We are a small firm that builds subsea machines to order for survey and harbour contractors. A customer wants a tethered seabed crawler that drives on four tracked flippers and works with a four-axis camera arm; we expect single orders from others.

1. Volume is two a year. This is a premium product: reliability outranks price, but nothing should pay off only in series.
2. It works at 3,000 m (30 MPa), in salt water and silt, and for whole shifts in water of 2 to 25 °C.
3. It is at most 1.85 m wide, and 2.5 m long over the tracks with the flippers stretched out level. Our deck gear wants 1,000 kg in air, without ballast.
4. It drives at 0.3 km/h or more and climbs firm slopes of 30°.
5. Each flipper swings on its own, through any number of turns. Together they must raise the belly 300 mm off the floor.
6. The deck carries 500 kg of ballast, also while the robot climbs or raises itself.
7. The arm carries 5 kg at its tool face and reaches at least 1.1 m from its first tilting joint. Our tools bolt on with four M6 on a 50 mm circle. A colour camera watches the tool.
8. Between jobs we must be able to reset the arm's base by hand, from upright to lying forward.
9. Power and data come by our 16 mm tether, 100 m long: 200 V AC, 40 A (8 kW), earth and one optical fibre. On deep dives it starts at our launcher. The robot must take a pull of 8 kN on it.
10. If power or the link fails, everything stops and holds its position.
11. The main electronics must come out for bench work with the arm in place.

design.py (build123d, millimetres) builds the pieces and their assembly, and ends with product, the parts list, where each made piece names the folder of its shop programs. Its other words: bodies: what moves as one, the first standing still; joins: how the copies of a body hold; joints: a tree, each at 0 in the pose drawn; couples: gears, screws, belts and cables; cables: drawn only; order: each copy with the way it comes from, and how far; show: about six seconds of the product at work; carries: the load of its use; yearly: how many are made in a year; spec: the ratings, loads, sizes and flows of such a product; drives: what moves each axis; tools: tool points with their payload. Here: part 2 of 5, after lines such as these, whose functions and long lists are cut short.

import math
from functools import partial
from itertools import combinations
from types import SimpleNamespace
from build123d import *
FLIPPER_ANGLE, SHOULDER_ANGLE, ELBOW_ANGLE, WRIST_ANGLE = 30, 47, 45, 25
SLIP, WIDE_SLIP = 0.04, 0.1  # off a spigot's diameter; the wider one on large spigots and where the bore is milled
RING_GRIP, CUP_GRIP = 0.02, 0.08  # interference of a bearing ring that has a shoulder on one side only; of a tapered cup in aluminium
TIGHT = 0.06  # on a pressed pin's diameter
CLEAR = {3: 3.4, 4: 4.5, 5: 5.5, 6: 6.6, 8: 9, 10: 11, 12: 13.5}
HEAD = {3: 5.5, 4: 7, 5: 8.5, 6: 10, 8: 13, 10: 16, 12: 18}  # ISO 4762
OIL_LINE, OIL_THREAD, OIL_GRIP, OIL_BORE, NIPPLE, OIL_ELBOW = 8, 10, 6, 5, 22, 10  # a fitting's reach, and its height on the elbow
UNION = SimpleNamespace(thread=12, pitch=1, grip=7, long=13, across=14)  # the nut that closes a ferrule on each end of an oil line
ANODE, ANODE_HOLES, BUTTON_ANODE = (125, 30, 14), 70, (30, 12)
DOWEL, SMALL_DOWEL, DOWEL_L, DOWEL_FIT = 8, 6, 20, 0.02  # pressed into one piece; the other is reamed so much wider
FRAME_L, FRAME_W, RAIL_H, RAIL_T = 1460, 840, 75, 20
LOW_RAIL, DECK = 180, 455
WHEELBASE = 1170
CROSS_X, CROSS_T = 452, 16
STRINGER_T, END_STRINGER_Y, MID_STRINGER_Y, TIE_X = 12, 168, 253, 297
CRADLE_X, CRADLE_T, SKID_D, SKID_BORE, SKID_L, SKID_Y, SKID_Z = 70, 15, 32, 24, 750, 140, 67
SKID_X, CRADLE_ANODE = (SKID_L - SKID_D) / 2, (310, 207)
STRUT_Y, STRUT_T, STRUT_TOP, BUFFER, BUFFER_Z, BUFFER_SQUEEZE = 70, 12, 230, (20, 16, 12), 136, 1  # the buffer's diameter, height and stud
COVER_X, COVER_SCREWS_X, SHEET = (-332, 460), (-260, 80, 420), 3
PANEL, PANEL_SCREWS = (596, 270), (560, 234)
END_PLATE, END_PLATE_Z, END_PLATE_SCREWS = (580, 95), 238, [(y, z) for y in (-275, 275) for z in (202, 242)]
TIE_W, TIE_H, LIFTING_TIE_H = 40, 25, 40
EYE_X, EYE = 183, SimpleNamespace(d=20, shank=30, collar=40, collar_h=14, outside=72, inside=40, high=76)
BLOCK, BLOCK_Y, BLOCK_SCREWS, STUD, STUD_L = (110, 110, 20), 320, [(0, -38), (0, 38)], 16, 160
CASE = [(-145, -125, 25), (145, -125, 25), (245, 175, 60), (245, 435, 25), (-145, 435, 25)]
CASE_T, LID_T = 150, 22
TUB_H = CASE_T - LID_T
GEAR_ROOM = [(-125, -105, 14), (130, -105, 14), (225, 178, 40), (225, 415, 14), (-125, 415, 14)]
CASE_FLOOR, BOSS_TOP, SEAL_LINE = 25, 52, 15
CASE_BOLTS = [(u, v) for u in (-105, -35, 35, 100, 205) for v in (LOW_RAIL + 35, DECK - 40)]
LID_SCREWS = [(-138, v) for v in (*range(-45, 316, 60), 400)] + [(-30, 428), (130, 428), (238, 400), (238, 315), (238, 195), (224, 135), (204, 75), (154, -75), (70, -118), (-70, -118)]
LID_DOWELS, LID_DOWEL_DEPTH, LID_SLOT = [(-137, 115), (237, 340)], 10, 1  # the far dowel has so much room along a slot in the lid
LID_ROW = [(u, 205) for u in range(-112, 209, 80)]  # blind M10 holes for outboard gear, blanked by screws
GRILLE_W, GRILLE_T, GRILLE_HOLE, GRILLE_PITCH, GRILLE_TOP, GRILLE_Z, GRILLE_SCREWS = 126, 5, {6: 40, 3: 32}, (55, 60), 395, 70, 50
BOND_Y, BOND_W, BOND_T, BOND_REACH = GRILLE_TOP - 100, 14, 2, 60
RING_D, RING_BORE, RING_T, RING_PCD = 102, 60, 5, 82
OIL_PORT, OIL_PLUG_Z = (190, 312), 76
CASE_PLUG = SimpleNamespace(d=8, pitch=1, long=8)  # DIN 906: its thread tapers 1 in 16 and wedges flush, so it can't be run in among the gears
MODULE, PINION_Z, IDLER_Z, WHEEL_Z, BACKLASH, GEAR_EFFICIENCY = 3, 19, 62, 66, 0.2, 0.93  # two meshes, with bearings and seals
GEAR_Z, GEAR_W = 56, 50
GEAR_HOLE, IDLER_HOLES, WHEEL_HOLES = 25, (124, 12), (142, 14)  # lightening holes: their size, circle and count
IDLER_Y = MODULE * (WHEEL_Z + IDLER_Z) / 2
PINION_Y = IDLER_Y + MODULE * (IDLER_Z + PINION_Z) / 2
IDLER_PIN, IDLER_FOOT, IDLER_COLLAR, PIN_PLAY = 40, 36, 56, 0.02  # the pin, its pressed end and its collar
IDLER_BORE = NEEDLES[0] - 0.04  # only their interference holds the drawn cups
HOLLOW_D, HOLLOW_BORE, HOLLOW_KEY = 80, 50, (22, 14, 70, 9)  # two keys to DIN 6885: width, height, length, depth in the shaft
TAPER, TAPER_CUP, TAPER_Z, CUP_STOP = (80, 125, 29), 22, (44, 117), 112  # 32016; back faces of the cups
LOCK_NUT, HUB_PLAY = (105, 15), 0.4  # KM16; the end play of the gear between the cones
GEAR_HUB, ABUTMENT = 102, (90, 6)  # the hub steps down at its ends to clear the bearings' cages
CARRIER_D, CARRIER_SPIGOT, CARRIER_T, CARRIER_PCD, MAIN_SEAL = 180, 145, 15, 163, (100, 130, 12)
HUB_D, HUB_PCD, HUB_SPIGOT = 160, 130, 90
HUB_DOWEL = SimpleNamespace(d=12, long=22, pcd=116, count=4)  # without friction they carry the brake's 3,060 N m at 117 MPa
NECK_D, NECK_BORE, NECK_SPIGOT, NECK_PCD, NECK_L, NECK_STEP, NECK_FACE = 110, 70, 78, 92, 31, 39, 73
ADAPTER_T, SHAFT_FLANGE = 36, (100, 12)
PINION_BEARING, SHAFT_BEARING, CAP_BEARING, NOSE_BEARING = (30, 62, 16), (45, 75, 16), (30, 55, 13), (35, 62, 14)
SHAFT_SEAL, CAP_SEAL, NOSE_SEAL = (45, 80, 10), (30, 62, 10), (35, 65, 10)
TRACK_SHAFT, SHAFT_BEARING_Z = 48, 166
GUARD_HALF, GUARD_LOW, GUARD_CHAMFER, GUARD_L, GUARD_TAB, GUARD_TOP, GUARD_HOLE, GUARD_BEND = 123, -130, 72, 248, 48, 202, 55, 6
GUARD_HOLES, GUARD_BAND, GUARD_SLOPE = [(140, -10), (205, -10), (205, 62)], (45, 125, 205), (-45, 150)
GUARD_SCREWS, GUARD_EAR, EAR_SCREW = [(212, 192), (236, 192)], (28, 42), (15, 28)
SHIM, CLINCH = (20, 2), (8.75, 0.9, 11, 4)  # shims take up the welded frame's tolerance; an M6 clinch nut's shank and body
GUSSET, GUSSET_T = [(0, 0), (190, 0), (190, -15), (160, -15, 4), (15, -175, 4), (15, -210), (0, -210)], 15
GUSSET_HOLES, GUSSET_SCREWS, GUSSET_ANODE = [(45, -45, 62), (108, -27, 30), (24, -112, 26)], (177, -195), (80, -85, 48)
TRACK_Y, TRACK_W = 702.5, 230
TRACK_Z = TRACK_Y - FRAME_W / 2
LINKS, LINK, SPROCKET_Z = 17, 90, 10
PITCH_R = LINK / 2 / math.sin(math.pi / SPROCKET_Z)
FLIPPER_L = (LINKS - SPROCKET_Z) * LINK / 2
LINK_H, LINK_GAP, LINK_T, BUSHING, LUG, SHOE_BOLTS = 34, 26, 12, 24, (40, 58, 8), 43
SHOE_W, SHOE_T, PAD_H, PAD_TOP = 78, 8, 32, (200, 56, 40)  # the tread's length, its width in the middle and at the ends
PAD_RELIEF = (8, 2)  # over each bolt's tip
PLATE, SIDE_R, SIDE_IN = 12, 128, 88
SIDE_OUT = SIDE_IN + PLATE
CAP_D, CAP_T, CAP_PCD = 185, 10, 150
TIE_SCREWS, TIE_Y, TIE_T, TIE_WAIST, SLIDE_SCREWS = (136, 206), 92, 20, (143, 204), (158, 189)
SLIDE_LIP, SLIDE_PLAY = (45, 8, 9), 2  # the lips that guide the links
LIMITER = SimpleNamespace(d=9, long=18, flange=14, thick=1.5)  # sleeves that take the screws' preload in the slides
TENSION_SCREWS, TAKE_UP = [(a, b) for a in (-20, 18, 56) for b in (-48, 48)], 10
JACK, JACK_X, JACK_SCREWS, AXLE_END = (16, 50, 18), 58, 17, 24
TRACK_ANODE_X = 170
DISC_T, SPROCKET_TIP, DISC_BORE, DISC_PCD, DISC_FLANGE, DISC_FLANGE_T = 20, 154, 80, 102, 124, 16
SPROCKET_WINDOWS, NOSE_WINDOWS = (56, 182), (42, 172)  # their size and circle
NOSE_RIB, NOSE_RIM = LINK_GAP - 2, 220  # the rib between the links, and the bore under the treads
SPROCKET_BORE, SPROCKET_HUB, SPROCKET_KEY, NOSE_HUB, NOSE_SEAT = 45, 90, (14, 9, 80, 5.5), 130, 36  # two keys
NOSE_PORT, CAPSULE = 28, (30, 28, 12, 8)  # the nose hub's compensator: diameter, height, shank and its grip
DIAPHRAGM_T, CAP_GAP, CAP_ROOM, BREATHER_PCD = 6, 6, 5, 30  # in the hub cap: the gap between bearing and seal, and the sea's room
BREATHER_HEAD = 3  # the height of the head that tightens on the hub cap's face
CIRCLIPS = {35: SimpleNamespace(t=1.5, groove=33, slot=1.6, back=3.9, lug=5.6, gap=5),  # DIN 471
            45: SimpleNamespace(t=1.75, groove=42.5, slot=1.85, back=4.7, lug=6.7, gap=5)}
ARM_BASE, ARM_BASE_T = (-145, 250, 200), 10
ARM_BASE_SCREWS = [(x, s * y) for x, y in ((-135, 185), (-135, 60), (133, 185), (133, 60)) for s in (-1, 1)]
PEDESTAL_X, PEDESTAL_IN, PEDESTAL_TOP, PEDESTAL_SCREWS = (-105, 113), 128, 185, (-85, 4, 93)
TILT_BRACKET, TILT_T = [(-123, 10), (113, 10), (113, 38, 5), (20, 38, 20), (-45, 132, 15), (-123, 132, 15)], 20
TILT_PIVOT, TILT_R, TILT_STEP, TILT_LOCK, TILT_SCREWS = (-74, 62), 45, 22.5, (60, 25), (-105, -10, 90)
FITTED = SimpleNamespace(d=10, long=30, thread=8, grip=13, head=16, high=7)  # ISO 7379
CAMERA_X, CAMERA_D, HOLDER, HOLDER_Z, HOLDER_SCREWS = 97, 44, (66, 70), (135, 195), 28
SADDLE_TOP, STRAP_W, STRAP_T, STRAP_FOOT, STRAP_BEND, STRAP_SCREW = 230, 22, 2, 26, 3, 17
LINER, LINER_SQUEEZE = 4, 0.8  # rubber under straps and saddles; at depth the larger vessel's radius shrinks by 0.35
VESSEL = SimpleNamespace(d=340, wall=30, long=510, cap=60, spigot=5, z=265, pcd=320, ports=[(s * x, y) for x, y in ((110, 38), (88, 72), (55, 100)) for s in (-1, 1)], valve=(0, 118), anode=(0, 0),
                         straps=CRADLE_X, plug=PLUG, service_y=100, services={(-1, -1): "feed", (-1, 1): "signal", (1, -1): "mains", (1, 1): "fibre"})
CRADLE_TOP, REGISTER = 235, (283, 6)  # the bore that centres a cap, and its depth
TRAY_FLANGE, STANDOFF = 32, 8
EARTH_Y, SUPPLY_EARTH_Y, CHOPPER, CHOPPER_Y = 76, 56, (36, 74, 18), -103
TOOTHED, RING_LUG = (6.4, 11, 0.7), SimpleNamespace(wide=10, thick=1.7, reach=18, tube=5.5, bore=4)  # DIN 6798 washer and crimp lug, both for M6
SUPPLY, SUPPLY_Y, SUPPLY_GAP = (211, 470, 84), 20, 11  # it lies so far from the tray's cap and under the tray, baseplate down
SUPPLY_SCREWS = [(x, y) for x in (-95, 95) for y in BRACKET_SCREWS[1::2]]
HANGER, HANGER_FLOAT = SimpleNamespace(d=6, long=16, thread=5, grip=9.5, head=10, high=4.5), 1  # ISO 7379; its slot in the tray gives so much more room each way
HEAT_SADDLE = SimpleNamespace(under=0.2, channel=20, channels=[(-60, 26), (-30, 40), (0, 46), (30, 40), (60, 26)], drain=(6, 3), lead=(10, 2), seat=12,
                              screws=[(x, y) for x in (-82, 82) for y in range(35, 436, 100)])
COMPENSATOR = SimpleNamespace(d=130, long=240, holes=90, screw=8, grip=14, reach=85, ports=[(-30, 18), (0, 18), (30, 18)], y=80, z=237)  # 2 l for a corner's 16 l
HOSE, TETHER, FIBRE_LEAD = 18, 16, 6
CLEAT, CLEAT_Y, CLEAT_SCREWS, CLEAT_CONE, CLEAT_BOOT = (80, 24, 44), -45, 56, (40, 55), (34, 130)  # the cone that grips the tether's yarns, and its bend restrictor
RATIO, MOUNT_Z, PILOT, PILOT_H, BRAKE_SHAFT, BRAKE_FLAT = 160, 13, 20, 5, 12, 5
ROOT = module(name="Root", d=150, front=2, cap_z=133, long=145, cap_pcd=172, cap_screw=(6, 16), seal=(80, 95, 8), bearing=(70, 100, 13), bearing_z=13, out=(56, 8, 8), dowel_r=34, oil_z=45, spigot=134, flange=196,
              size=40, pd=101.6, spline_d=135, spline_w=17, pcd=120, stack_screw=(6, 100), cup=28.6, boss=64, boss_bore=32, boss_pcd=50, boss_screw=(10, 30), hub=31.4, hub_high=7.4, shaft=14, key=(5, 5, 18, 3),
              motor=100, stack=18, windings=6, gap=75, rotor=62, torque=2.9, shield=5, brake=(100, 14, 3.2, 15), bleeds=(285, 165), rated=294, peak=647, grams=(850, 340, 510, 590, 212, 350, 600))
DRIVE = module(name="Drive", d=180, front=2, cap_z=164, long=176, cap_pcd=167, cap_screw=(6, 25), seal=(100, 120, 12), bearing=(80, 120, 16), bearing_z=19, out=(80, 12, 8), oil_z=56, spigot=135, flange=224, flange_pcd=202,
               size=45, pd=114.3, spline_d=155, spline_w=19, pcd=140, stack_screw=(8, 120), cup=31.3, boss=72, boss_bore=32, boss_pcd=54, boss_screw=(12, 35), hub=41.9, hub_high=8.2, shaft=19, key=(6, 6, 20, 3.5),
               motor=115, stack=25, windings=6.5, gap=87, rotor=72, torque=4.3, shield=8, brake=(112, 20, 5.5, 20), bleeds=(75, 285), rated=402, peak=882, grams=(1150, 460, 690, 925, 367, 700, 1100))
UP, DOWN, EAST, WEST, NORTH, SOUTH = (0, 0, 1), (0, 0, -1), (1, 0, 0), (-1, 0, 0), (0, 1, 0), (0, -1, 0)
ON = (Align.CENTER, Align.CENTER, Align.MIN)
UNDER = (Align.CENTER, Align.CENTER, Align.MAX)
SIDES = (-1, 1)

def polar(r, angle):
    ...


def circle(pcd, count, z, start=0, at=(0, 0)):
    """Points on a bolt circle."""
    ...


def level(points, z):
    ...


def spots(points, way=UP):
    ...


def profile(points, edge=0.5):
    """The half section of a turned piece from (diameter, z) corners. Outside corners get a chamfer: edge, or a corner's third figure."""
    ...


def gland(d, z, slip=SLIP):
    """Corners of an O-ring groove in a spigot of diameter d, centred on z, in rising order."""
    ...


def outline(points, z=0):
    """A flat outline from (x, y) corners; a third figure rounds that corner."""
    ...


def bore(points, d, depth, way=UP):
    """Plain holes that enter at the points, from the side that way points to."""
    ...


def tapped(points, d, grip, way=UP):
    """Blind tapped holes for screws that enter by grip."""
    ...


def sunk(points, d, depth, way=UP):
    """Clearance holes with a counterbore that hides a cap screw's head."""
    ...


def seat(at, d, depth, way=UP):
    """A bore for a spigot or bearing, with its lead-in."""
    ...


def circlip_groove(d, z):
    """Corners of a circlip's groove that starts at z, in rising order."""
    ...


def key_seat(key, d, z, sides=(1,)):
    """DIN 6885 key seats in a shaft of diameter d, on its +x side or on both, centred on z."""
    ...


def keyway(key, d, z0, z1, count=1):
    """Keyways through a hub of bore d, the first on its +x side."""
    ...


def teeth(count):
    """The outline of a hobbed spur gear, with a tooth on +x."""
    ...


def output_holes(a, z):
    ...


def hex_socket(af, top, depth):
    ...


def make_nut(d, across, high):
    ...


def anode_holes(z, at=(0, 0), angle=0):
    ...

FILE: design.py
def make_limiter():
    top = LIMITER.long + LIMITER.thick
    with BuildPart() as sleeve:
        revolve(profile([(6.4, 0), (LIMITER.d - 0.1, 0), (LIMITER.d - 0.1, LIMITER.long), (LIMITER.flange, LIMITER.long), (LIMITER.flange, top), (6.4, top)], 0), Axis.Z)
    return sleeve.part


def make_buffer():
    d, high, stud = BUFFER
    with BuildPart() as buffer:
        revolve(profile([(0, -stud), (6, -stud), (6, 0), (d, 0), (d, high, 2), (0, high)]), Axis.Z)
    return buffer.part


def make_toothed_washer():
    with BuildPart() as washer:
        Cylinder(TOOTHED[1] / 2, TOOTHED[2], align=ON)
        bore([(0, 0, TOOTHED[2])], TOOTHED[0], TOOTHED[2])
        with PolarLocations(TOOTHED[1] / 2, 12):
            Box(2, 0.6, TOOTHED[2], align=ON, mode=Mode.SUBTRACT)
    return washer.part


def make_ring_lug():
    """The wire leaves along +x."""
    with BuildPart() as lug:
        with BuildSketch():
            Circle(RING_LUG.wide / 2)
            Rectangle(RING_LUG.wide + 1, RING_LUG.bore, align=(Align.MIN, Align.CENTER))
            Circle(TOOTHED[0] / 2, mode=Mode.SUBTRACT)
        extrude(amount=RING_LUG.thick)
        with Locations(Plane((RING_LUG.reach, 0, RING_LUG.tube / 2), z_dir=EAST)):
            Cylinder(RING_LUG.tube / 2, 8, align=UNDER)
            Cylinder(RING_LUG.bore / 2, 6, align=UNDER, mode=Mode.SUBTRACT)
    return lug.part


def make_standoff():
    with BuildPart() as standoff:
        revolve(profile([(3, 0), (4.2, 0), (4.2, STANDOFF), (3, STANDOFF)], 0), Axis.Z)
    return standoff.part


def make_camera():
    front, rear = HOLDER_Z[1], HOLDER_Z[0] - 15
    with BuildPart() as camera:
        revolve(profile([(0, rear - 55), (9, rear - 55), (20, rear - 15), (22, rear), (CAMERA_D - 0.1, rear, 2), (CAMERA_D - 0.1, front, 0), (0, front)], 0), Axis.Z)
        with BuildSketch(Plane.XY.offset(front)):
            RectangleRounded(58, 58, 10)
        extrude(amount=14)
        bore([(0, 0, front + 14)], 36, 3)
    return camera.part


def make_supply():
    with BuildPart() as supply:
        Box(*SUPPLY, align=(Align.CENTER, Align.MIN, Align.MAX))
        tapped([(x, y - SUPPLY_Y, 0) for x, y in SUPPLY_SCREWS], HANGER.thread, HANGER.grip)
        tapped(level(HEAT_SADDLE.screws, -SUPPLY[2]), 5, 8, DOWN)
    return supply.part


def module_holes(size, z, at=(0, 0)):
    return [(at[0] + t * (size[0] / 2 - 6), at[1] + s * (size[1] / 2 + 5), z) for s in SIDES for t in SIDES]


def make_module(size):
    """A boxed electrical unit on a foot with four holes."""
    with BuildPart() as unit:
        Box(*size, align=ON)
        Box(size[0], size[1] + 20, 3, align=ON)
        bore(module_holes(size, 3), CLEAR[3], 3)
    return unit.part


def make_chopper():
    with BuildPart() as unit:
        Box(*CHOPPER, align=ON)
        Box(20, CHOPPER[1] + 20, 3, align=ON)
        bore(circle(CHOPPER[1] + 10, 2, 3, 90), CLEAR[5], 3)
    return unit.part


def chopper_screws(z):
    return circle(CHOPPER[1] + 10, 2, z, 0, (0, CHOPPER_Y))


def compensator_ports(c):
    return [((*polar(c.reach, angle), z), (*polar(1, angle), 0)) for angle, z in c.ports]


def make_compensator(c):
    """A spring-loaded bladder in a can that is open to the sea; it is screwed on from behind."""
    with BuildPart() as compensator:
        revolve(profile([(0, 0), (c.d, 0, 1), (c.d, c.long, 6), (0, c.long)]), Axis.Z)
        with Locations(*[Plane((0, 0, z), z_dir=(*polar(1, angle), 0)) for angle, z in c.ports]):
            Cylinder(UNION.thread / 2, c.reach, align=ON)
        for point, way in compensator_ports(c):
            bore([point], OIL_BORE, c.reach - c.d / 2, way)
        tapped(circle(c.holes, 2, 0), c.screw, c.grip, DOWN)
    return compensator.part


def make_capsule():
    d, high, shank, _ = CAPSULE
    with BuildPart() as capsule:
        revolve(profile([(0, -shank), (OIL_THREAD, -shank), (OIL_THREAD, 0), (d, 0), (d, high, 3), (0, high)]), Axis.Z)
        bore([(0, 0, -shank)], OIL_BORE, shank, DOWN)
        hex_socket(6, high, 4)
    return capsule.part


def make_diaphragm():
    """A slack rubber disc in a steel rim."""
    d, mid = CAP_BEARING[1] - RING_GRIP, DIAPHRAGM_T / 2
    with BuildPart() as diaphragm:
        revolve(profile([(0, mid - 0.5), (d - 10, mid - 0.5), (d - 10, 0), (d, 0), (d, DIAPHRAGM_T), (d - 10, DIAPHRAGM_T), (d - 10, mid + 0.5), (0, mid + 0.5)], 0), Axis.Z)
    return diaphragm.part


def make_breather():
    with BuildPart() as breather:
        revolve(profile([(2, -CAP_ROOM), (6, -CAP_ROOM), (6, 0), (HEAD[6], 0), (HEAD[6], BREATHER_HEAD), (2, BREATHER_HEAD)], 0.3), Axis.Z)
        hex_socket(3, BREATHER_HEAD, 2.5)
    return breather.part


def make_cleat():
    """Takes the tether's pull into the frame; the tether comes from +y."""
    axis = Plane((0, 0, CLEAT[2] / 2), z_dir=NORTH)
    with BuildPart() as cleat:
        Box(*CLEAT, align=ON)
        with Locations(axis):
            Cylinder(CLEAT_CONE[0] / 2, CLEAT_CONE[1], align=UNDER)
            Cone(CLEAT_BOOT[0] / 2, TETHER / 2 + 2, CLEAT_BOOT[1], align=ON)
        bore([(0, CLEAT_BOOT[1], CLEAT[2] / 2)], TETHER, CLEAT_BOOT[1] + CLEAT_CONE[1], NORTH)
        bore(circle(CLEAT_SCREWS, 2, CLEAT[2]), CLEAR[10], CLEAT[2])
    return cleat.part


def make_nipple():
    with BuildPart() as nipple:
        revolve(profile([(0, -OIL_GRIP), (OIL_THREAD, -OIL_GRIP), (OIL_THREAD, 0), (UNION.thread, 0, 0), (UNION.thread, NIPPLE), (0, NIPPLE)]), Axis.Z)
        with BuildSketch():
            RegularPolygon(7, 6, major_radius=False)
        extrude(amount=6)
        bore([(0, 0, NIPPLE)], OIL_BORE, NIPPLE + OIL_GRIP)
    return nipple.part


def make_oil_elbow():
    """Its branch swivels, and points along +x."""
    with BuildPart() as elbow:
        revolve(profile([(0, -OIL_GRIP), (OIL_THREAD, -OIL_GRIP), (OIL_THREAD, 0), (14, 0), (14, OIL_ELBOW + 8), (0, OIL_ELBOW + 8)]), Axis.Z)
        with Locations(*spots([(0, 0, OIL_ELBOW)], EAST)):
            Cylinder(UNION.thread / 2, NIPPLE, align=ON)
        bore([(0, 0, -OIL_GRIP)], OIL_BORE + 1, OIL_GRIP + OIL_ELBOW + 3, DOWN)
        bore([(NIPPLE, 0, OIL_ELBOW)], OIL_BORE, NIPPLE, EAST)
    return elbow.part


def make_union_nut():
    """With the ferrule that it closes on the line."""
    with BuildPart() as nut:
        add(make_nut(OIL_LINE, UNION.across, UNION.long))
        bore([(0, 0, 0)], UNION.thread, UNION.grip, DOWN)
    return nut.part


# ---------------------------------------------------------------- Frame


def make_bar(length, thick, high=RAIL_H, taps=(), holes=()):
    """A sawn flat bar along x, centred. taps: (points, thread, grip, way); holes: (points, diameter), across it from +y."""
    with BuildPart() as bar:
        Box(length, thick, high)
        for points, d, grip, way in taps:
            tapped(points, d, grip, way)
        for points, d in holes:
            bore(points, d, thick, NORTH)
    return bar.part


LOW_MID, TOP_MID = LOW_RAIL + RAIL_H / 2, DECK - RAIL_H / 2
INSIDE_L, INSIDE_W = FRAME_L - 2 * RAIL_T, FRAME_W - 2 * RAIL_T
PANEL_Z = LOW_RAIL + PANEL[1] / 2


def make_side_rail(upper):
    """+y is its outer face."""
    mid = TOP_MID if upper else LOW_MID
    bolts = [(s * (WHEELBASE / 2 - u), RAIL_T / 2, v - mid) for s in SIDES for u, v in CASE_BOLTS if abs(v - mid) < RAIL_H / 2]
    panel = [(s * PANEL_SCREWS[0] / 2, RAIL_T / 2, PANEL_Z + SIDES[upper] * PANEL_SCREWS[1] / 2 - mid) for s in SIDES]
    return make_bar(INSIDE_L, RAIL_T, taps=[(panel, 6, 9, NORTH)], holes=[(bolts, CLEAR[10])])


def under_taps(thick):
    """Holes of a lower cross rail for gussets and guards; +y faces the actuators."""
    gussets = [(s * (FRAME_W / 2 - GUSSET_SCREWS[0]), (thick - GUSSET_T) / 2, -RAIL_H / 2) for s in SIDES]
    guards = [(s * (FRAME_W / 2 - w), thick / 2, v - LOW_MID) for s in SIDES for w, v in GUARD_SCREWS]
    return [(gussets, 8, 15, DOWN), (guards, 6, 7, NORTH)]


def base_taps(side):
    return [([(y, 0, RAIL_H / 2) for x, y in ARM_BASE_SCREWS if x * side > 0], 8, 15, UP)]


def make_low_end_rail():
    plate = [(y, -RAIL_T / 2, z - LOW_MID) for y, z in END_PLATE_SCREWS]
    return make_bar(FRAME_W, RAIL_T, taps=under_taps(RAIL_T) + [(plate, 6, 9, SOUTH)])


def make_low_cross_rail():
    earth = [([(0, -CROSS_T / 2, 0)], 6, 10, SOUTH)]
    compensators = [(s * COMPENSATOR.y + t * COMPENSATOR.holes / 2, CROSS_T / 2, COMPENSATOR.z - LOW_MID) for s in SIDES for t in SIDES]
    return make_bar(INSIDE_W, CROSS_T, taps=under_taps(CROSS_T) + earth, holes=[(compensators, CLEAR[COMPENSATOR.screw])])


def make_rear_top_rail():
    return make_bar(FRAME_W, RAIL_T, taps=[(circle(CLEAT_SCREWS, 2, -RAIL_H / 2, 0, (CLEAT_Y, 0)), 10, 16, DOWN)])


END_BAY = FRAME_L / 2 - RAIL_T - CROSS_X - CROSS_T / 2


def make_end_stringer():
    """Its arch lets the flipper's actuator pass. y = 0 is the deck."""
    with BuildPart() as stringer:
        with BuildSketch():
            Rectangle(END_BAY, RAIL_H, align=(Align.CENTER, Align.MAX))
            with Locations((0, PINION_Y - DECK)):
                Circle(DRIVE.flange / 2 + 2, mode=Mode.SUBTRACT)
        extrude(amount=STRINGER_T)
    return stringer.part


def make_mid_stringer():
    return make_bar(2 * CROSS_X - CROSS_T, STRINGER_T, taps=[([(x, 0, RAIL_H / 2) for x in COVER_SCREWS_X], 6, 9, UP)])


TIE_L = (INSIDE_W - STRINGER_T) / 2 - MID_STRINGER_Y
TIE_MID = (INSIDE_W - TIE_L) / 2


def make_frame_tie():
    """Carries a ballast block across the side bay."""
    return make_bar(TIE_L, TIE_W, TIE_H, [([(BLOCK_Y + y - TIE_MID, 0, TIE_H / 2) for _, y in BLOCK_SCREWS], 8, 15, UP)])


def make_lifting_tie():
    with BuildPart() as tie:
        Box(TIE_L, TIE_W, LIFTING_TIE_H)
        bore([(BLOCK_Y - TIE_MID, 0, LIFTING_TIE_H / 2)], EYE.d, LIFTING_TIE_H)
    return tie.part


def bed_r(v):
    """The radius of a vessel's saddles and straps."""
    return v.d / 2 + LINER - LINER_SQUEEZE


def make_cradle():
    """Carries the vessel between the lower rails, and the skids under it."""
    half = INSIDE_W / 2
    side = [(SKID_Y + 24, SKID_Z), (SKID_Y + 75, LOW_RAIL, 20), (half, LOW_RAIL), (half, CRADLE_TOP)]
    with BuildPart() as cradle:
        with BuildSketch():
            add(outline(side + [(-p[0], *p[1:]) for p in side[::-1]]))
            with Locations((0, VESSEL.z)):
                Circle(bed_r(VESSEL), mode=Mode.SUBTRACT)
            with Locations(*[(s * SKID_Y, SKID_Z) for s in SIDES]):
                Circle(SKID_D / 2, mode=Mode.SUBTRACT)
        extrude(amount=CRADLE_T)
        tapped([(s * (bed_r(VESSEL) + STRAP_SCREW), CRADLE_TOP, CRADLE_T / 2) for s in SIDES], 6, 12, NORTH)
        bore(anode_holes(CRADLE_T, CRADLE_ANODE), 6, CRADLE_T)
    return cradle.part


def make_skid(half=SKID_X):
    """A side of the loop under the vessel, mitred toward +x. The loop is welded shut; the sea stresses it by 120 MPa."""
    with BuildPart() as skid:
        Cylinder(SKID_D / 2, 2 * half + SKID_D)
        Cylinder(SKID_BORE / 2, 2 * half + SKID_D, mode=Mode.SUBTRACT)
        for s in SIDES:
            split(bisect_by=Plane((0, 0, s * half), z_dir=(1, 0, s)), keep=Keep.BOTTOM)
    return skid.part


STRUT_NOSE = VESSEL.long / 2 + VESSEL.cap + BUFFER[1] - BUFFER_SQUEEZE


def make_strut():
    """Props the loop's end against the lower cross rail; the buffer on its nose stops the vessel endwise, so low that a lift of 45 frees it."""
    rail = CROSS_X - CROSS_T / 2
    with BuildPart() as strut:
        with BuildSketch():
            add(outline([(SKID_X - 18, SKID_Z), (SKID_X + 14, SKID_Z), (rail, LOW_RAIL), (rail, STRUT_TOP), (STRUT_NOSE, BUFFER_Z + 12), (STRUT_NOSE, BUFFER_Z - 12)]))
            with Locations((SKID_X, SKID_Z)):
                Circle(SKID_D / 2, mode=Mode.SUBTRACT)
            with Locations((SKID_X, SKID_Z + 10)):
                Rectangle(2 * SKID_D, SKID_D, align=(Align.CENTER, Align.MAX), mode=Mode.SUBTRACT)
        extrude(amount=STRUT_T)
        tapped([(STRUT_NOSE, BUFFER_Z, STRUT_T / 2)], 6, BUFFER[2], WEST)
    return strut.part


def make_sheet(size, holes):
    with BuildPart() as sheet:
        with BuildSketch():
            RectangleRounded(*size, 5)
        extrude(amount=SHEET)
        bore(level(holes, SHEET), CLEAR[6], SHEET)
    return sheet.part


COVER_MID = sum(COVER_X) / 2
COVER_HOLES = [(x - COVER_MID, s * MID_STRINGER_Y) for x in COVER_SCREWS_X for s in SIDES]
PANEL_HOLES = [(a * PANEL_SCREWS[0] / 2, b * PANEL_SCREWS[1] / 2) for a in SIDES for b in SIDES]
END_PLATE_HOLES = [(y, z - END_PLATE_Z) for y, z in END_PLATE_SCREWS]


def make_ballast_block():
    with BuildPart() as block:
        with BuildSketch():
            RectangleRounded(*BLOCK[:2], 8)
        extrude(amount=BLOCK[2])
        bore([(0, 0, BLOCK[2])], STUD, BLOCK[2])
        bore(level(BLOCK_SCREWS, BLOCK[2]), CLEAR[8], BLOCK[2])
    return block.part


# ---------------------------------------------------------------- Corner case


def case_line(inset, z=0):
    return Face(outline(CASE, z).outer_wire().offset_2d(-inset))


def grille_screws(rows):
    """Across and down from the grille's top middle."""
    return [(s * GRILLE_SCREWS, -down) for s in SIDES for down in range(10, 60 * rows + 11, 30 * rows)]


def make_grille(rows):
    high = GRILLE_PITCH[1] * rows + 20
    with BuildPart() as grille:
        with BuildSketch():
            with Locations((0, -high / 2)):
                RectangleRounded(GRILLE_W, high, 3)
                with GridLocations(*GRILLE_PITCH, 2, rows):
                    Circle(GRILLE_HOLE[rows] / 2, mode=Mode.SUBTRACT)
        extrude(amount=GRILLE_T)
        bore(level(grille_screws(rows), GRILLE_T), CLEAR[5], GRILLE_T)
        if rows == 3:
            bore(anode_holes(GRILLE_T, (0, -high / 2), 90), CLEAR[6], GRILLE_T)
    return grille.part


CASE_FRONT, CASE_REAR = CASE[0][0], CASE[2][0]
CASE_ANODE_Y = GRILLE_TOP - 100
OIL_PLUGS = [((0, CASE[0][1], OIL_PLUG_Z), SOUTH), ((0, CASE[-1][1], OIL_PLUG_Z), NORTH)]  # to drain, and to let the air out
GUSSET_X = (END_BAY + GUSSET_T) / 2

def make_tub(hand=1):
    with BuildPart() as tub:
        extrude(outline(CASE), amount=TUB_H, dir=UP)
        with BuildSketch(Plane.XY.offset(CASE_FLOOR)):
            add(outline(GEAR_ROOM))
        extrude(amount=TUB_H, mode=Mode.SUBTRACT)
        with BuildSketch(Plane.XY.offset(CASE_FLOOR)):  # bosses for the inner main bearing and the idler's pin
            Circle(TAPER[1] / 2 + 12)
            with Locations((0, IDLER_Y)):
                Circle(IDLER_PIN / 2 + 15)
        extrude(amount=BOSS_TOP - CASE_FLOOR)
        with BuildSketch(Plane.XY.offset(TUB_H)):  # groove for the lid's seal
            add(case_line(SEAL_LINE - 2))
            add(case_line(SEAL_LINE + 2), mode=Mode.SUBTRACT)
        extrude(amount=-2.4, mode=Mode.SUBTRACT)
        seat((0, 0, 0), DRIVE.spigot, 13, DOWN)
        seat((0, 0, 13), TAPER[1] - CUP_GRIP, TAPER_Z[0] - 13, DOWN)
        bore([(0, 0, 0)], CUP_STOP, BOSS_TOP, DOWN)
        seat((0, PINION_Y, 0), NECK_SPIGOT, CASE_FLOOR, DOWN)
        seat((0, IDLER_Y, BOSS_TOP), IDLER_FOOT, BOSS_TOP - CASE_FLOOR)
        tapped(level(LID_SCREWS, TUB_H), 6, 13)
        bore(level(LID_DOWELS, TUB_H), DOWEL, 12)
        tapped(level(CASE_BOLTS, 0) + circle(DRIVE.flange_pcd, 6, 0, 30), 10, 15, DOWN)
        tapped(circle(NECK_PCD, 12, 0, 15, (0, PINION_Y)), 8, 14.5, DOWN)
        tapped([(s * GUSSET_X, LOW_RAIL + GUSSET_SCREWS[1], 0) for s in SIDES], 8, 15, DOWN)
        bore([(*OIL_PORT, 0)], OIL_THREAD, CASE_FLOOR, DOWN)
        for point, way in OIL_PLUGS:
            bore([point], CASE_PLUG.d, 21, way)
        tapped([(CASE_FRONT, GRILLE_TOP + y, GRILLE_Z + x) for x, y in grille_screws(6)], 5, 7, WEST)
        tapped([(CASE_REAR, GRILLE_TOP + y, GRILLE_Z + x) for x, y in grille_screws(3)], 5, 7, EAST)
        tapped([(CASE_REAR, CASE_ANODE_Y + s * ANODE_HOLES / 2, GRILLE_Z) for s in SIDES], 6, 8, EAST)
        if hand < 0:
            mirror(about=Plane.YZ, mode=Mode.REPLACE)
    return tub.part


def lid_slot_ends():
    """The near dowel places the lid; the far one only clocks it, in a slot that points at the near one."""
    near, far = map(Vector, LID_DOWELS)
    return [far + (far - near).normalized() * s * LID_SLOT / 2 for s in SIDES]


def make_lid(hand=1):
    with BuildPart() as lid:
        extrude(outline(CASE, TUB_H), amount=LID_T, dir=UP)
        chamfer(lid.edges().group_by(Axis.Z)[-1], 2)
        seat((0, 0, CASE_T), CARRIER_SPIGOT, LID_T)
        seat((0, PINION_Y, CASE_T), PINION_BEARING[1] - RING_GRIP, LID_T)
        seat((0, IDLER_Y, TUB_H), IDLER_PIN, 15, DOWN)
        bore(level(LID_SCREWS, CASE_T), CLEAR[6], LID_T)
        bore([(*LID_DOWELS[0], TUB_H)], DOWEL + DOWEL_FIT, LID_DOWEL_DEPTH, DOWN)
        with BuildSketch(Plane.XY.offset(TUB_H)):
            SlotCenterPoint(LID_DOWELS[1], lid_slot_ends()[1], DOWEL + DOWEL_FIT)
        extrude(amount=LID_DOWEL_DEPTH, mode=Mode.SUBTRACT)
        tapped(level(LID_ROW, CASE_T), 10, 12)
        tapped(circle(CARRIER_PCD, 6, CASE_T, 30), 6, 11.5)
        tapped(circle(RING_PCD, 4, CASE_T, 45, (0, PINION_Y)) + [(CASE_REAR - BOND_REACH + 15, BOND_Y, CASE_T)], 5, 10)
        if hand < 0:
            mirror(about=Plane.YZ, mode=Mode.REPLACE)
    return lid.part


def make_lid_seal():
    path = case_line(SEAL_LINE).outer_wire()
    with BuildPart() as seal:
        with BuildSketch(Plane(path @ 0, z_dir=path % 0)):
            Circle(1.5)
        sweep(path=path)
    return seal.part


BOND_DROP = CASE_T - GRILLE_Z - GRILLE_SCREWS


def make_bond_strap():
    """Ties the lid to the anode's grille. x runs along the lid to its edge, z out of it."""
    with BuildPart() as strap:
        with BuildSketch(Plane.XZ):
            add(outline([(-BOND_REACH, 0), (GRILLE_T, 0, 2), (GRILLE_T, -BOND_DROP - 8), (GRILLE_T + BOND_T, -BOND_DROP - 8), (GRILLE_T + BOND_T, BOND_T, 2 + BOND_T), (-BOND_REACH, BOND_T)]))
        extrude(amount=BOND_W / 2, both=True)
        bore([(15 - BOND_REACH, 0, BOND_T)], CLEAR[5], BOND_T)
        bore([(GRILLE_T + BOND_T, 0, -BOND_DROP)], CLEAR[5], BOND_T, EAST)
    return strap.part


def make_plug_ring():
    with BuildPart() as ring:
        Cylinder(RING_D / 2, RING_T, align=ON)
        bore([(0, 0, RING_T)], RING_BORE, RING_T)
        bore(circle(RING_PCD, 4, RING_T, 45), CLEAR[5], RING_T)
    return ring.part


def make_bearing_plug():
    """Stops the pinion's bearing outward; inward, the rib of its inner ring stops it."""
    d, deep = PINION_BEARING[1], LID_T - PINION_BEARING[2]
    with BuildPart() as plug:
        revolve(profile([(0, 1.5 - deep), (d - 10, 1.5 - deep), (d - 10, -deep), (d - WIDE_SLIP, -deep), *gland(d, -deep / 2, WIDE_SLIP), (d - WIDE_SLIP, 0), (RING_BORE - 4, 0), (RING_BORE - 4, RING_T - 1), (0, RING_T - 1)], 0.3), Axis.Z)
    return plug.part


def make_neck():
    """Holds the flipper's actuator inboard of the rails; its face on the tub is laid in flange sealant."""
    room, floor = SHAFT_FLANGE[0] + 8, 12 - NECK_FACE
    with BuildPart() as neck:
        revolve(profile([(NECK_BORE, 6), (NECK_SPIGOT - SLIP, 6), (NECK_SPIGOT - SLIP, 0), (NECK_D, 0), (NECK_D, -NECK_L), (DRIVE.d - 50, -NECK_L), (DRIVE.d - 30, 18 - NECK_FACE), (DRIVE.flange, 18 - NECK_FACE), (DRIVE.flange, -NECK_FACE),
                         (DRIVE.spigot, -NECK_FACE, 1), (DRIVE.spigot, floor), (room, floor), (room, -NECK_STEP), (NECK_BORE, -NECK_STEP)]), Axis.Z)
        sunk(circle(NECK_PCD, 12, -NECK_STEP, 15), 8, NECK_STEP, DOWN)
        bore(circle(DRIVE.flange_pcd, 6, -NECK_FACE, 30), 10, 18, DOWN)
    return neck.part


def make_adapter():
    room, floor = SHAFT_FLANGE[0] + 15, 12 - ADAPTER_T
    with BuildPart() as adapter:
        revolve(profile([(room, 11), (DRIVE.spigot - WIDE_SLIP, 11, 1), *gland(DRIVE.spigot, 5.5, WIDE_SLIP)[::-1], (DRIVE.spigot - WIDE_SLIP, 0), (DRIVE.flange, 0), (DRIVE.flange, -ADAPTER_T), (DRIVE.spigot, -ADAPTER_T, 1), (DRIVE.spigot, floor), (room, floor)]), Axis.Z)
        bore(circle(DRIVE.flange_pcd, 6, 0, 30), CLEAR[10], ADAPTER_T)
    return adapter.part


PINION_FACE, TRACK_FACE = MOUNT_Z - NECK_FACE, MOUNT_Z - ADAPTER_T


def shaft_flange(face):
    """The end of a shaft that is screwed to a drive actuator's output."""
    d, thick = SHAFT_FLANGE
    return [(0, face + PILOT_H + 1), (PILOT, face + PILOT_H + 1), (PILOT, face), (d, face), (d, face + thick)]


def make_pinion_shaft():
    low, high, journal = GEAR_Z - 2, GEAR_Z + GEAR_W + 2, PINION_BEARING[0] + RING_GRIP
    top = TUB_H + PINION_BEARING[2]
    with BuildPart() as shaft:
        revolve(profile(shaft_flange(PINION_FACE) + [(45, PINION_FACE + SHAFT_FLANGE[1]), (45, high, 0), (38, high), (38, TUB_H), (journal, TUB_H), (journal, top, 1), (0, top)]), Axis.Z)
        extrude(teeth(PINION_Z).moved(Pos(0, 0, low)), amount=high - low, dir=UP)
        bore(output_holes(DRIVE, PINION_FACE + SHAFT_FLANGE[1]), CLEAR[8], SHAFT_FLANGE[1])
    return shaft.part


def make_idler_gear():
    with BuildPart() as gear:
        extrude(teeth(IDLER_Z), amount=GEAR_W, dir=UP)
        bore([(0, 0, GEAR_W)], IDLER_BORE, GEAR_W)
        bore(circle(*IDLER_HOLES, GEAR_W), GEAR_HOLE, GEAR_W)
    return gear.part


def make_idler_pin():
    collar, top = GEAR_Z + GEAR_W + 4, TUB_H + 14
    with BuildPart() as pin:
        revolve(profile([(0, CASE_FLOOR + 1), (IDLER_FOOT + TIGHT, CASE_FLOOR + 1, 1), (IDLER_FOOT + TIGHT, BOSS_TOP), (IDLER_PIN - PIN_PLAY, BOSS_TOP), (IDLER_PIN - PIN_PLAY, collar), (IDLER_COLLAR, collar),
                         (IDLER_COLLAR, TUB_H - 0.5), (IDLER_PIN - SLIP, TUB_H - 0.5), (IDLER_PIN - SLIP, top, 1), (0, top)]), Axis.Z)
    return pin.part


def make_flipper_gear():
    """Its hub has end play between the cones, so that the lock nut can set their preload."""
    low, high, (end, step) = TAPER_Z[0] + HUB_PLAY, TAPER_Z[1], ABUTMENT
    with BuildPart() as gear:
        extrude(teeth(WHEEL_Z).moved(Pos(0, 0, GEAR_Z)), amount=GEAR_W, dir=UP)
        revolve(profile([(HOLLOW_D, low), (end, low), (end, low + step), (GEAR_HUB, low + step), (GEAR_HUB, high - step), (end, high - step), (end, high), (HOLLOW_D, high)]), Axis.Z)
        bore([(0, 0, high)], HOLLOW_D, high)
        keyway(HOLLOW_KEY, HOLLOW_D, *TAPER_Z, 2)
        bore(circle(*WHEEL_HOLES, GEAR_Z + GEAR_W, 90), GEAR_HOLE, GEAR_W)
    return gear.part


def make_bearing_carrier():
    low, top, seal = TAPER_Z[1] - 6, CASE_T + CARRIER_T, CASE_T + CARRIER_T - MAIN_SEAL[2]
    with BuildPart() as carrier:
        revolve(profile([(CUP_STOP, low), (CARRIER_SPIGOT - WIDE_SLIP, low, 1), *gland(CARRIER_SPIGOT, CASE_T - 8, WIDE_SLIP), (CARRIER_SPIGOT - WIDE_SLIP, CASE_T), (CARRIER_D, CASE_T), (CARRIER_D, top, 1),
                         (MAIN_SEAL[1], top), (MAIN_SEAL[1], seal), (TAPER[1] - CUP_GRIP, seal), (TAPER[1] - CUP_GRIP, TAPER_Z[1]), (CUP_STOP, TAPER_Z[1])]), Axis.Z)
        sunk(circle(CARRIER_PCD, 6, top, 30), 6, CARRIER_T)
    return carrier.part


NUT_Z = TAPER_Z[0] - TAPER[2] - LOCK_NUT[1]
HUB_Z = TRACK_Z - SIDE_OUT
HOLLOW_KEY_Z, SHAFT_SEAL_Z = sum(TAPER_Z) / 2, HUB_Z + PLATE - 0.5 - SHAFT_SEAL[2]


def hub_dowels(z):
    return circle(HUB_DOWEL.pcd, HUB_DOWEL.count, z, 45)


def make_hollow_shaft():
    shoulder, flange, top, run_out = TAPER_Z[1] + TAPER[2], CASE_T + CARRIER_T + 2, SHAFT_SEAL_Z + SHAFT_SEAL[2], NUT_Z + LOCK_NUT[1] + 1
    ring = SHAFT_BEARING[1] - RING_GRIP
    with BuildPart() as shaft:
        revolve(profile([(HOLLOW_BORE, NUT_Z - 1), (HOLLOW_D - 0.02, NUT_Z - 1, 1.5), (HOLLOW_D - 0.02, run_out, 0), (HOLLOW_D - 3, run_out), (HOLLOW_D - 3, run_out + 4), (HOLLOW_D - 0.02, run_out + 4, 0), (HOLLOW_D - 0.02, shoulder),
                         (MAIN_SEAL[0], shoulder, 1.5), (MAIN_SEAL[0], flange), (HUB_D, flange), (HUB_D, HUB_Z), (HUB_SPIGOT - SLIP, HUB_Z), (HUB_SPIGOT - SLIP, top), (SHAFT_SEAL[1], top),
                         (SHAFT_SEAL[1], SHAFT_SEAL_Z), (ring, SHAFT_SEAL_Z), (ring, SHAFT_BEARING_Z), (ring - 8, SHAFT_BEARING_Z), (ring - 8, SHAFT_BEARING_Z - 2), (HOLLOW_BORE, SHAFT_BEARING_Z - 2)]), Axis.Z)
        key_seat(HOLLOW_KEY, HOLLOW_D, HOLLOW_KEY_Z, SIDES)
        bore(circle(HUB_PCD, 8, HUB_Z, 22.5), 12, HUB_Z - flange)
        bore(hub_dowels(HUB_Z), HUB_DOWEL.d, HUB_DOWEL.long - PLATE)
    return shaft.part


def make_track_shaft():
    hub, top, seat_d = TRACK_Z - SPROCKET_HUB / 2, TRACK_Z + SIDE_OUT - DIAPHRAGM_T, SPROCKET_BORE - SLIP
    land, inner = hub + SPROCKET_HUB + 7, hub - CIRCLIPS[SPROCKET_BORE].slot
    with BuildPart() as shaft:
        revolve(profile(shaft_flange(TRACK_FACE) + [(TRACK_SHAFT, TRACK_FACE + SHAFT_FLANGE[1]), (TRACK_SHAFT, SHAFT_BEARING_Z), (SHAFT_BEARING[0], SHAFT_BEARING_Z), (SHAFT_BEARING[0], inner - 8), (seat_d, inner - 4), *circlip_groove(seat_d, inner),
                                                    *circlip_groove(seat_d, hub + SPROCKET_HUB), (seat_d, land, 1), (CAP_BEARING[0], land), (CAP_BEARING[0], top, 1), (0, top)]), Axis.Z)
        key_seat(SPROCKET_KEY, SPROCKET_BORE, TRACK_Z, SIDES)
        bore(output_holes(DRIVE, TRACK_FACE + SHAFT_FLANGE[1]), CLEAR[8], SHAFT_FLANGE[1])
    return shaft.part


def guard_line(inset):
    """The guard's section, inset from its outside."""
    half, low, cut, bend = GUARD_HALF - inset, GUARD_LOW + inset, GUARD_CHAMFER - inset * (2 - math.sqrt(2)), GUARD_BEND + SHEET - inset
    side = [(half - cut, low, bend), (half, low + cut, bend), (half, GUARD_TOP)]
    return [(-p[0], *p[1:]) for p in side[::-1]] + side


def guard_top():
    """The upper edge of the guard's walls, from the ear that is screwed to the gusset to the tab that is screwed to the rail."""
    (ear, high), tab, (low, top) = GUARD_EAR, GUARD_L - GUARD_TAB, GUARD_SLOPE
    return [(2, high), (ear, high), (ear, low + (top - low) * (ear - 2) / (tab - 2)), (tab, top), (tab, GUARD_TOP)]


def make_guard():
    """A perforated trough round the track's actuator; z runs inboard from the case."""
    slant = GUARD_HALF - GUARD_CHAMFER / 2, GUARD_LOW + GUARD_CHAMFER / 2
    with BuildPart() as guard:
        extrude(outline(guard_line(0) + guard_line(SHEET)[::-1], 2), amount=GUARD_L - 2, dir=UP)
        with BuildSketch(Plane.ZY):
            Polygon(*guard_top(), (2, GUARD_TOP), align=None)
        extrude(amount=GUARD_HALF, both=True, mode=Mode.SUBTRACT)
        bore([(GUARD_HALF, v, w) for w, v in GUARD_HOLES], GUARD_HOLE, 2 * GUARD_HALF, EAST)
        bore([(GUARD_HALF, v, w) for w, v in GUARD_SCREWS], CLEAR[6], 2 * GUARD_HALF, EAST)
        bore([(GUARD_HALF, EAR_SCREW[1], EAR_SCREW[0])], CLINCH[0], 2 * GUARD_HALF, EAST)
        bore([(0, GUARD_LOW, w) for w in GUARD_BAND], GUARD_HOLE, SHEET + 1, SOUTH)
        for s in SIDES:
            bore([(s * slant[0], slant[1], w) for w in GUARD_BAND], GUARD_HOLE, SHEET + 1, (s, -1, 0))
    return guard.part


def make_guard_end():
    with BuildPart() as end:
        extrude(outline([(p[0], min(p[1], LOW_RAIL - 5), *p[2:]) for p in guard_line(0)]), amount=SHEET, dir=UP)
        holes = [(x, y) for y, row in ((-80, (-35, 35)), (-15, (-72, 0, 72)), (55, (-72, 0, 72)), (125, (-72, 0, 72))) for x in row]
        bore(level(holes, SHEET), GUARD_HOLE, SHEET)
    return end.part


def make_gusset():
    """Braces the case to the frame. x runs inboard, y up to the lower rail."""
    with BuildPart() as gusset:
        extrude(outline(GUSSET), amount=GUSSET_T, dir=UP)
        for x, y, d in GUSSET_HOLES:
            bore([(x, y, GUSSET_T)], d, GUSSET_T)
        bore([(GUSSET_SCREWS[0], -15, GUSSET_T / 2)], CLEAR[8], 15, SOUTH)
        bore([(15, GUSSET_SCREWS[1], GUSSET_T / 2)], CLEAR[8], 15, EAST)
        bore(anode_holes(GUSSET_T, GUSSET_ANODE[:2], GUSSET_ANODE[2]), 6, GUSSET_T)
        bore([(EAR_SCREW[0], EAR_SCREW[1] - LOW_RAIL, GUSSET_T)], CLEAR[8], GUSSET_T)  # wide, for the frame's tolerance
    return gusset.part


# ---------------------------------------------------------------- Flipper


def chain_pins():
    """The pins round the flipper, anticlockwise from under the nose, with one shoe flat on the floor."""
    half, run, step = SPROCKET_Z / 2, FLIPPER_L / LINK, 360 / SPROCKET_Z
    pins = []
    for k in range(LINKS):
        s = k + (FLIPPER_ANGLE / step - 0.5) % 1
        turn, s = divmod(s, half + run)
        x, y = polar(PITCH_R, min(s, half) * step - 90)
        x += FLIPPER_L / 2 - max(s - half, 0) * LINK
        pins.append(Vector(FLIPPER_L / 2 + x * (1 - 2 * turn), y * (1 - 2 * turn)))
    return pins


def shoe_places():
    """Each link's outer edge: z outward, x across the track."""
    pins = chain_pins()
    links = [((a + b) / 2, (b - a).normalized().cross(Vector(UP))) for a, b in zip(pins, pins[1:] + pins[:1])]
    return [Plane(middle + out * LINK_H / 2, x_dir=UP, z_dir=out).location for middle, out in links]


def make_chain():
    pins = chain_pins()
    with BuildPart() as chain:
        with BuildSketch(Plane.XY.offset(LINK_GAP / 2), Plane.XY.offset(-LINK_GAP / 2 - LINK_T)):
            for a, b in zip(pins, pins[1:] + pins[:1]):
                with Locations(Pos((a + b) / 2) * Rot(0, 0, math.degrees(math.atan2((b - a).Y, (b - a).X)))):
                    Rectangle((b - a).length - 8, LINK_H)
            with Locations(*pins):
                Circle(LINK_H / 2 - 1)
        extrude(amount=LINK_T)
        with Locations(*pins):
            Cylinder(BUSHING / 2, LINK_GAP)
            Cylinder(7, LINK_GAP + 2 * LINK_T + 6)
        with Locations(*shoe_places()):
            with Locations(*[(s * (LUG[1] + LINK_GAP / 2 + LINK_T) / 2, 0) for s in SIDES]):
                Box(LUG[1] - LINK_GAP / 2 - LINK_T, LUG[0], LUG[2], align=UNDER)
            with Locations(*[(s * SHOE_BOLTS, 0) for s in SIDES]):
                Cylinder(CLEAR[8] / 2, LUG[2], align=UNDER, mode=Mode.SUBTRACT)
    return chain.part


def make_shoe():
    with BuildPart() as shoe:
        with BuildSketch():
            RectangleRounded(TRACK_W, SHOE_W, 4)
        extrude(amount=SHOE_T)
        bore([(s * SHOE_BOLTS, 0, SHOE_T) for s in SIDES], 8, SHOE_T)
    return shoe.part


def make_pad():
    """A barrel-shaped tread that falls away to the shoe's edges; it is vulcanised onto the shoe."""
    def section(z, length, middle, ends):
        corners = [(length / 2, -ends / 2), (length / 2, ends / 2), (length / 5, middle / 2), (-length / 5, middle / 2), (-length / 2, ends / 2), (-length / 2, -ends / 2), (-length / 5, -middle / 2), (length / 5, -middle / 2)]
        return outline([(x, y, 4 if abs(x) > length / 3 else 60) for x, y in corners], z)

    with BuildPart() as pad:
        loft([section(0, TRACK_W - 1, SHOE_W - 1, SHOE_W - 5), section(0.55 * PAD_H, TRACK_W - 6, SHOE_W - 6, SHOE_W - 13), section(PAD_H, *PAD_TOP)], ruled=True)
        bore([(s * SHOE_BOLTS, 0, 0) for s in SIDES], *PAD_RELIEF, DOWN)
    return pad.part


TIE_DOWEL = sum(TIE_SCREWS) / 2


def make_side_plate():
    """Inner and outer plates are alike; dowels in the ties line their bores up."""
    with BuildPart() as plate:
        with BuildSketch():
            with Locations((FLIPPER_L / 2, 0)):
                SlotCenterToCenter(FLIPPER_L, 2 * SIDE_R)
            with Locations((FLIPPER_L, 0)):
                SlotCenterToCenter(TAKE_UP, AXLE_END + 0.4, mode=Mode.SUBTRACT)
                with Locations(*TENSION_SCREWS):
                    SlotCenterToCenter(TAKE_UP, CLEAR[8], mode=Mode.SUBTRACT)
        extrude(amount=PLATE)
        bore([(0, 0, PLATE)], HUB_SPIGOT, PLATE)
        bore(circle(HUB_PCD, 8, PLATE, 22.5), CLEAR[12], PLATE)
        bore(hub_dowels(PLATE), HUB_DOWEL.d + DOWEL_FIT, PLATE)
        bore(tie_holes(PLATE), CLEAR[10], PLATE)
        bore([(TIE_DOWEL, s * TIE_Y, PLATE) for s in SIDES], DOWEL + DOWEL_FIT, PLATE)
        bore(circle(CAP_PCD, 8, PLATE), 8, PLATE)
        bore(anode_holes(PLATE, (TRACK_ANODE_X, 0)) + [(FLIPPER_L + JACK_X, s * JACK_SCREWS, PLATE) for s in SIDES], 6, PLATE)
    return plate.part


def tie_holes(z):
    return [(x, s * TIE_Y, z) for x in TIE_SCREWS for s in SIDES]


def make_flipper_tie():
    """Spaces the side plates; notches let sprocket and nose wheel pass. y runs across the track."""
    (x0, x1), (w0, w1), notch = (TIE_SCREWS[0] - 14, TIE_SCREWS[1] + 14), TIE_WAIST, DISC_T / 2 + 8
    with BuildPart() as tie:
        extrude(outline([(x0, -SIDE_IN), (x1, -SIDE_IN), (x1, -notch), (w1, -notch, 7), (w1, notch, 7), (x1, notch), (x1, SIDE_IN), (x0, SIDE_IN), (x0, notch), (w0, notch, 7), (w0, -notch, 7), (x0, -notch)]), amount=TIE_T, dir=UP)
        bore([(x, 0, TIE_T) for x in SLIDE_SCREWS], 6, TIE_T)
        for s in SIDES:
            tapped([(x, s * SIDE_IN, TIE_T / 2) for x in TIE_SCREWS], 10, 18, (0, s, 0))
            bore([(TIE_DOWEL, s * SIDE_IN, TIE_T / 2)], DOWEL, DOWEL_L - PLATE, (0, s, 0))
    return tie.part


SLIDE_T = round(PITCH_R - LINK_H / 2 - TIE_Y - TIE_T / 2 - 0.6)


def make_slide():
    """Bears the chain between the wheels, and guides it sideways."""
    (x0, x1), (long, thick, high) = TIE_WAIST, SLIDE_LIP
    half = LINK_GAP / 2 + LINK_T + SLIDE_PLAY + thick
    with BuildPart() as slide:
        extrude(outline([(x0, -half), (x1, -half), (x1, half), (x0, half)]), amount=SLIDE_T, dir=UP)
        chamfer(slide.edges().filter_by(Axis.Y).group_by(Axis.Z)[-1], 2)
        with BuildSketch(Plane.XY.offset(SLIDE_T)):
            with Locations(*[((x0 + x1) / 2, s * (half - thick / 2)) for s in SIDES]):
                SlotOverall(long, thick)
        extrude(amount=high)
        bore([(x, 0, SLIDE_T) for x in SLIDE_SCREWS], LIMITER.d, SLIDE_T)
        bore([(x, 0, SLIDE_T) for x in SLIDE_SCREWS], LIMITER.flange + 1, SLIDE_T - LIMITER.long)
    return slide.part


def make_tension_plate():
    with BuildPart() as plate:
        extrude(outline([(-35, -62, 10), (70, -62, 10), (70, 62, 10), (-35, 62, 10)]), amount=PLATE, dir=UP)
        bore([(0, 0, PLATE)], AXLE_END, PLATE)
        bore(level(TENSION_SCREWS, PLATE), 8, PLATE)
    return plate.part


def make_jack_block():
    with BuildPart() as block:
        Box(*JACK, align=ON)
        sunk([(0, s * JACK_SCREWS, JACK[2]) for s in SIDES], 6, JACK[2])
        bore([(JACK[0] / 2, 0, JACK[2] / 2)], CLEAR[8], JACK[0], EAST)
    return block.part


def make_nose_axle():
    end, shoulder = SIDE_OUT + JACK[2] - 1, SIDE_IN - PLATE
    half = [(42, NOSE_SEAT), (NOSE_BEARING[0], NOSE_SEAT), *circlip_groove(NOSE_BEARING[0], NOSE_SEAT + NOSE_BEARING[2]), (NOSE_BEARING[0], shoulder, 1), (AXLE_END - SLIP, shoulder), (AXLE_END - SLIP, end, 1), (0, end)]
    with BuildPart() as axle:
        revolve(profile([(p[0], -p[1], *p[2:]) for p in half[::-1]] + half), Axis.Z)
        bore([(AXLE_END / 2, 0, s * (SIDE_OUT + JACK[2] / 2)) for s in SIDES], 8, AXLE_END, EAST)
    return axle.part


def hub_outside(half):
    """Spigot and flange on which a wheel's disc is screwed, in rising order."""
    face = -DISC_T / 2
    return [(DISC_BORE - 2, -half), (DISC_BORE - 2, face - DISC_FLANGE_T), (DISC_FLANGE, face - DISC_FLANGE_T), (DISC_FLANGE, face), (DISC_BORE - 0.3, face), (DISC_BORE - 0.3, -face), (DISC_BORE - 6, -face), (DISC_BORE - 6, half)]


NOSE_BARREL = DISC_BORE / 2 - 3


def make_nose_hub():
    """Full of oil. One port takes its compensator, the other lets the air out and is plugged."""
    half, d, floor = NOSE_HUB / 2, NOSE_BEARING[1] - RING_GRIP, NOSE_HUB / 2 - NOSE_SEAL[2]
    inside = [(NOSE_SEAL[1], half), (NOSE_SEAL[1], floor), (d, floor), (d, NOSE_SEAT), (d - 8, NOSE_SEAT)]
    with BuildPart() as hub:
        revolve(profile(hub_outside(half) + inside + [(across, -z) for across, z in inside[::-1]]), Axis.Z)
        bore(circle(DISC_PCD, 6, -DISC_T / 2, 30), 10, DISC_FLANGE_T)
        bore([(NOSE_BARREL, 0, NOSE_PORT)], OIL_THREAD, 12, EAST)
        bore([(-NOSE_BARREL, 0, NOSE_PORT)], 8, 12, WEST)
    return hub.part


def make_sprocket_hub():
    half = SPROCKET_HUB / 2
    with BuildPart() as hub:
        revolve(profile(hub_outside(half) + [(SPROCKET_BORE, half), (SPROCKET_BORE, -half)]), Axis.Z)
        keyway(SPROCKET_KEY, SPROCKET_BORE, -half, half, 2)
        bore(circle(DISC_PCD, 6, -DISC_T / 2, 30), 10, DISC_FLANGE_T)
        bore([(DISC_BORE / 2 - 3, 0, half - 15)], 8, 13, EAST)
    return hub.part


def disc_holes(window, pcd):
    bore([(0, 0, DISC_T)], DISC_BORE, DISC_T)
    bore(circle(DISC_PCD, 6, DISC_T, 30), CLEAR[10], DISC_T)
    bore(circle(pcd, 6, DISC_T), window, DISC_T)


def make_nose_wheel():
    """The links run on its two treads, so that a shoe can't rock; the rib between them guides the chain."""
    rib, tread = (2 * round(r - 0.1, 1) for r in (PITCH_R - BUSHING / 2, PITCH_R * math.cos(math.pi / SPROCKET_Z) - LINK_H / 2))
    edge = LINK_GAP / 2 + LINK_T
    half = [(DISC_BORE, DISC_T / 2, 0), (NOSE_RIM, DISC_T / 2), (NOSE_RIM, edge), (tread, edge, 1), (tread, NOSE_RIB / 2), (rib, NOSE_RIB / 2, 3)]
    with BuildPart() as wheel:
        revolve(profile([(d, DISC_T / 2 - z, *edge) for d, z, *edge in half] + [(d, DISC_T / 2 + z, *edge) for d, z, *edge in half[::-1]]), Axis.Z)
        disc_holes(*NOSE_WINDOWS)
    return wheel.part


def make_sprocket():
    """A gap lies on +x."""
    with BuildPart() as sprocket:
        with BuildSketch():
            Circle(SPROCKET_TIP)
            with PolarLocations(PITCH_R, SPROCKET_Z):
                Circle(BUSHING / 2 + 0.2, mode=Mode.SUBTRACT)
                Polygon((-7, -10), (20, -29), (20, 29), (-7, 10), align=None, mode=Mode.SUBTRACT)
        extrude(amount=DISC_T)
        disc_holes(*SPROCKET_WINDOWS)
    return sprocket.part


CAP_SEAL_Z = -DIAPHRAGM_T - CAP_BEARING[2] - CAP_GAP
CAP_PORTS = [((s * (HUB_SPIGOT / 2 - 1), 0, CAP_SEAL_Z + CAP_GAP / 2), (s, 0, 0)) for s in SIDES]  # to fill, and to let the air out


def make_hub_cap():
    """Full of oil between seal and diaphragm; two breathers let the sea in behind the diaphragm."""
    low, d = CAP_SEAL_Z - CAP_SEAL[2], CAP_BEARING[1] - RING_GRIP
    with BuildPart() as cap:
        revolve(profile([(0, CAP_T - CAP_ROOM), (d - 8, CAP_T - CAP_ROOM), (d - 8, 0), (d, 0), (d, CAP_SEAL_Z), (CAP_SEAL[1], CAP_SEAL_Z), (CAP_SEAL[1], low), (HUB_SPIGOT - SLIP, low, 1), (HUB_SPIGOT - SLIP, 0),
                         (CAP_D, 0), (CAP_D, CAP_T, 2), (0, CAP_T)]), Axis.Z)
        bore(circle(CAP_PCD, 8, CAP_T), CLEAR[8], CAP_T)
        bore(circle(BREATHER_PCD, 2, CAP_T, 90), 6, CAP_ROOM)
        for point, way in CAP_PORTS:
            bore([Vector(point) + way], 5, 19, way)
    return cap.part


# ---------------------------------------------------------------- Arm


def make_arm_base():
    x0, x1, half = ARM_BASE
    with BuildPart() as base:
        extrude(outline([(x0, -half, 8), (x1, -half, 8), (x1, half, 8), (x0, half, 8)]), amount=ARM_BASE_T, dir=UP)
        bore(level(ARM_BASE_SCREWS, ARM_BASE_T) + [(x, s * TILT_Y, ARM_BASE_T) for x in TILT_SCREWS for s in SIDES], CLEAR[8], ARM_BASE_T)
    return base.part


TILT_Y = PEDESTAL_IN + PLATE + TILT_T / 2
SLEW_Z = PEDESTAL_TOP + 1
FLOOR_Z = SLEW_Z - ROOT.long - PLATE


def tilt_holes(z, steps=range(7)):
    """The bracket's arc. At each of its five settings, from upright to lying forward, the pedestal's two holes meet two of these."""
    return [(TILT_PIVOT[0] + x, TILT_PIVOT[1] + y, z) for x, y in (polar(TILT_R, TILT_STEP * k) for k in steps)]


def tilt_bolts(z):
    return [(*TILT_PIVOT, z)] + tilt_holes(z, (0, 2))

def make_tilt_bracket():
    with BuildPart() as bracket:
        extrude(outline(TILT_BRACKET), amount=TILT_T, dir=UP)
        bore([(*TILT_PIVOT, TILT_T)] + tilt_holes(TILT_T), FITTED.d, TILT_T)
        bore([(*TILT_LOCK, TILT_T)], CLEAR[8], TILT_T)
        tapped([(x, ARM_BASE_T, TILT_T / 2) for x in TILT_SCREWS], 8, 15, SOUTH)
    return bracket.part


def pedestal_screws(z):
    return [(x, y + PLATE / 2, z) for x in PEDESTAL_SCREWS for y in (FLOOR_Z, PEDESTAL_TOP - PLATE)]
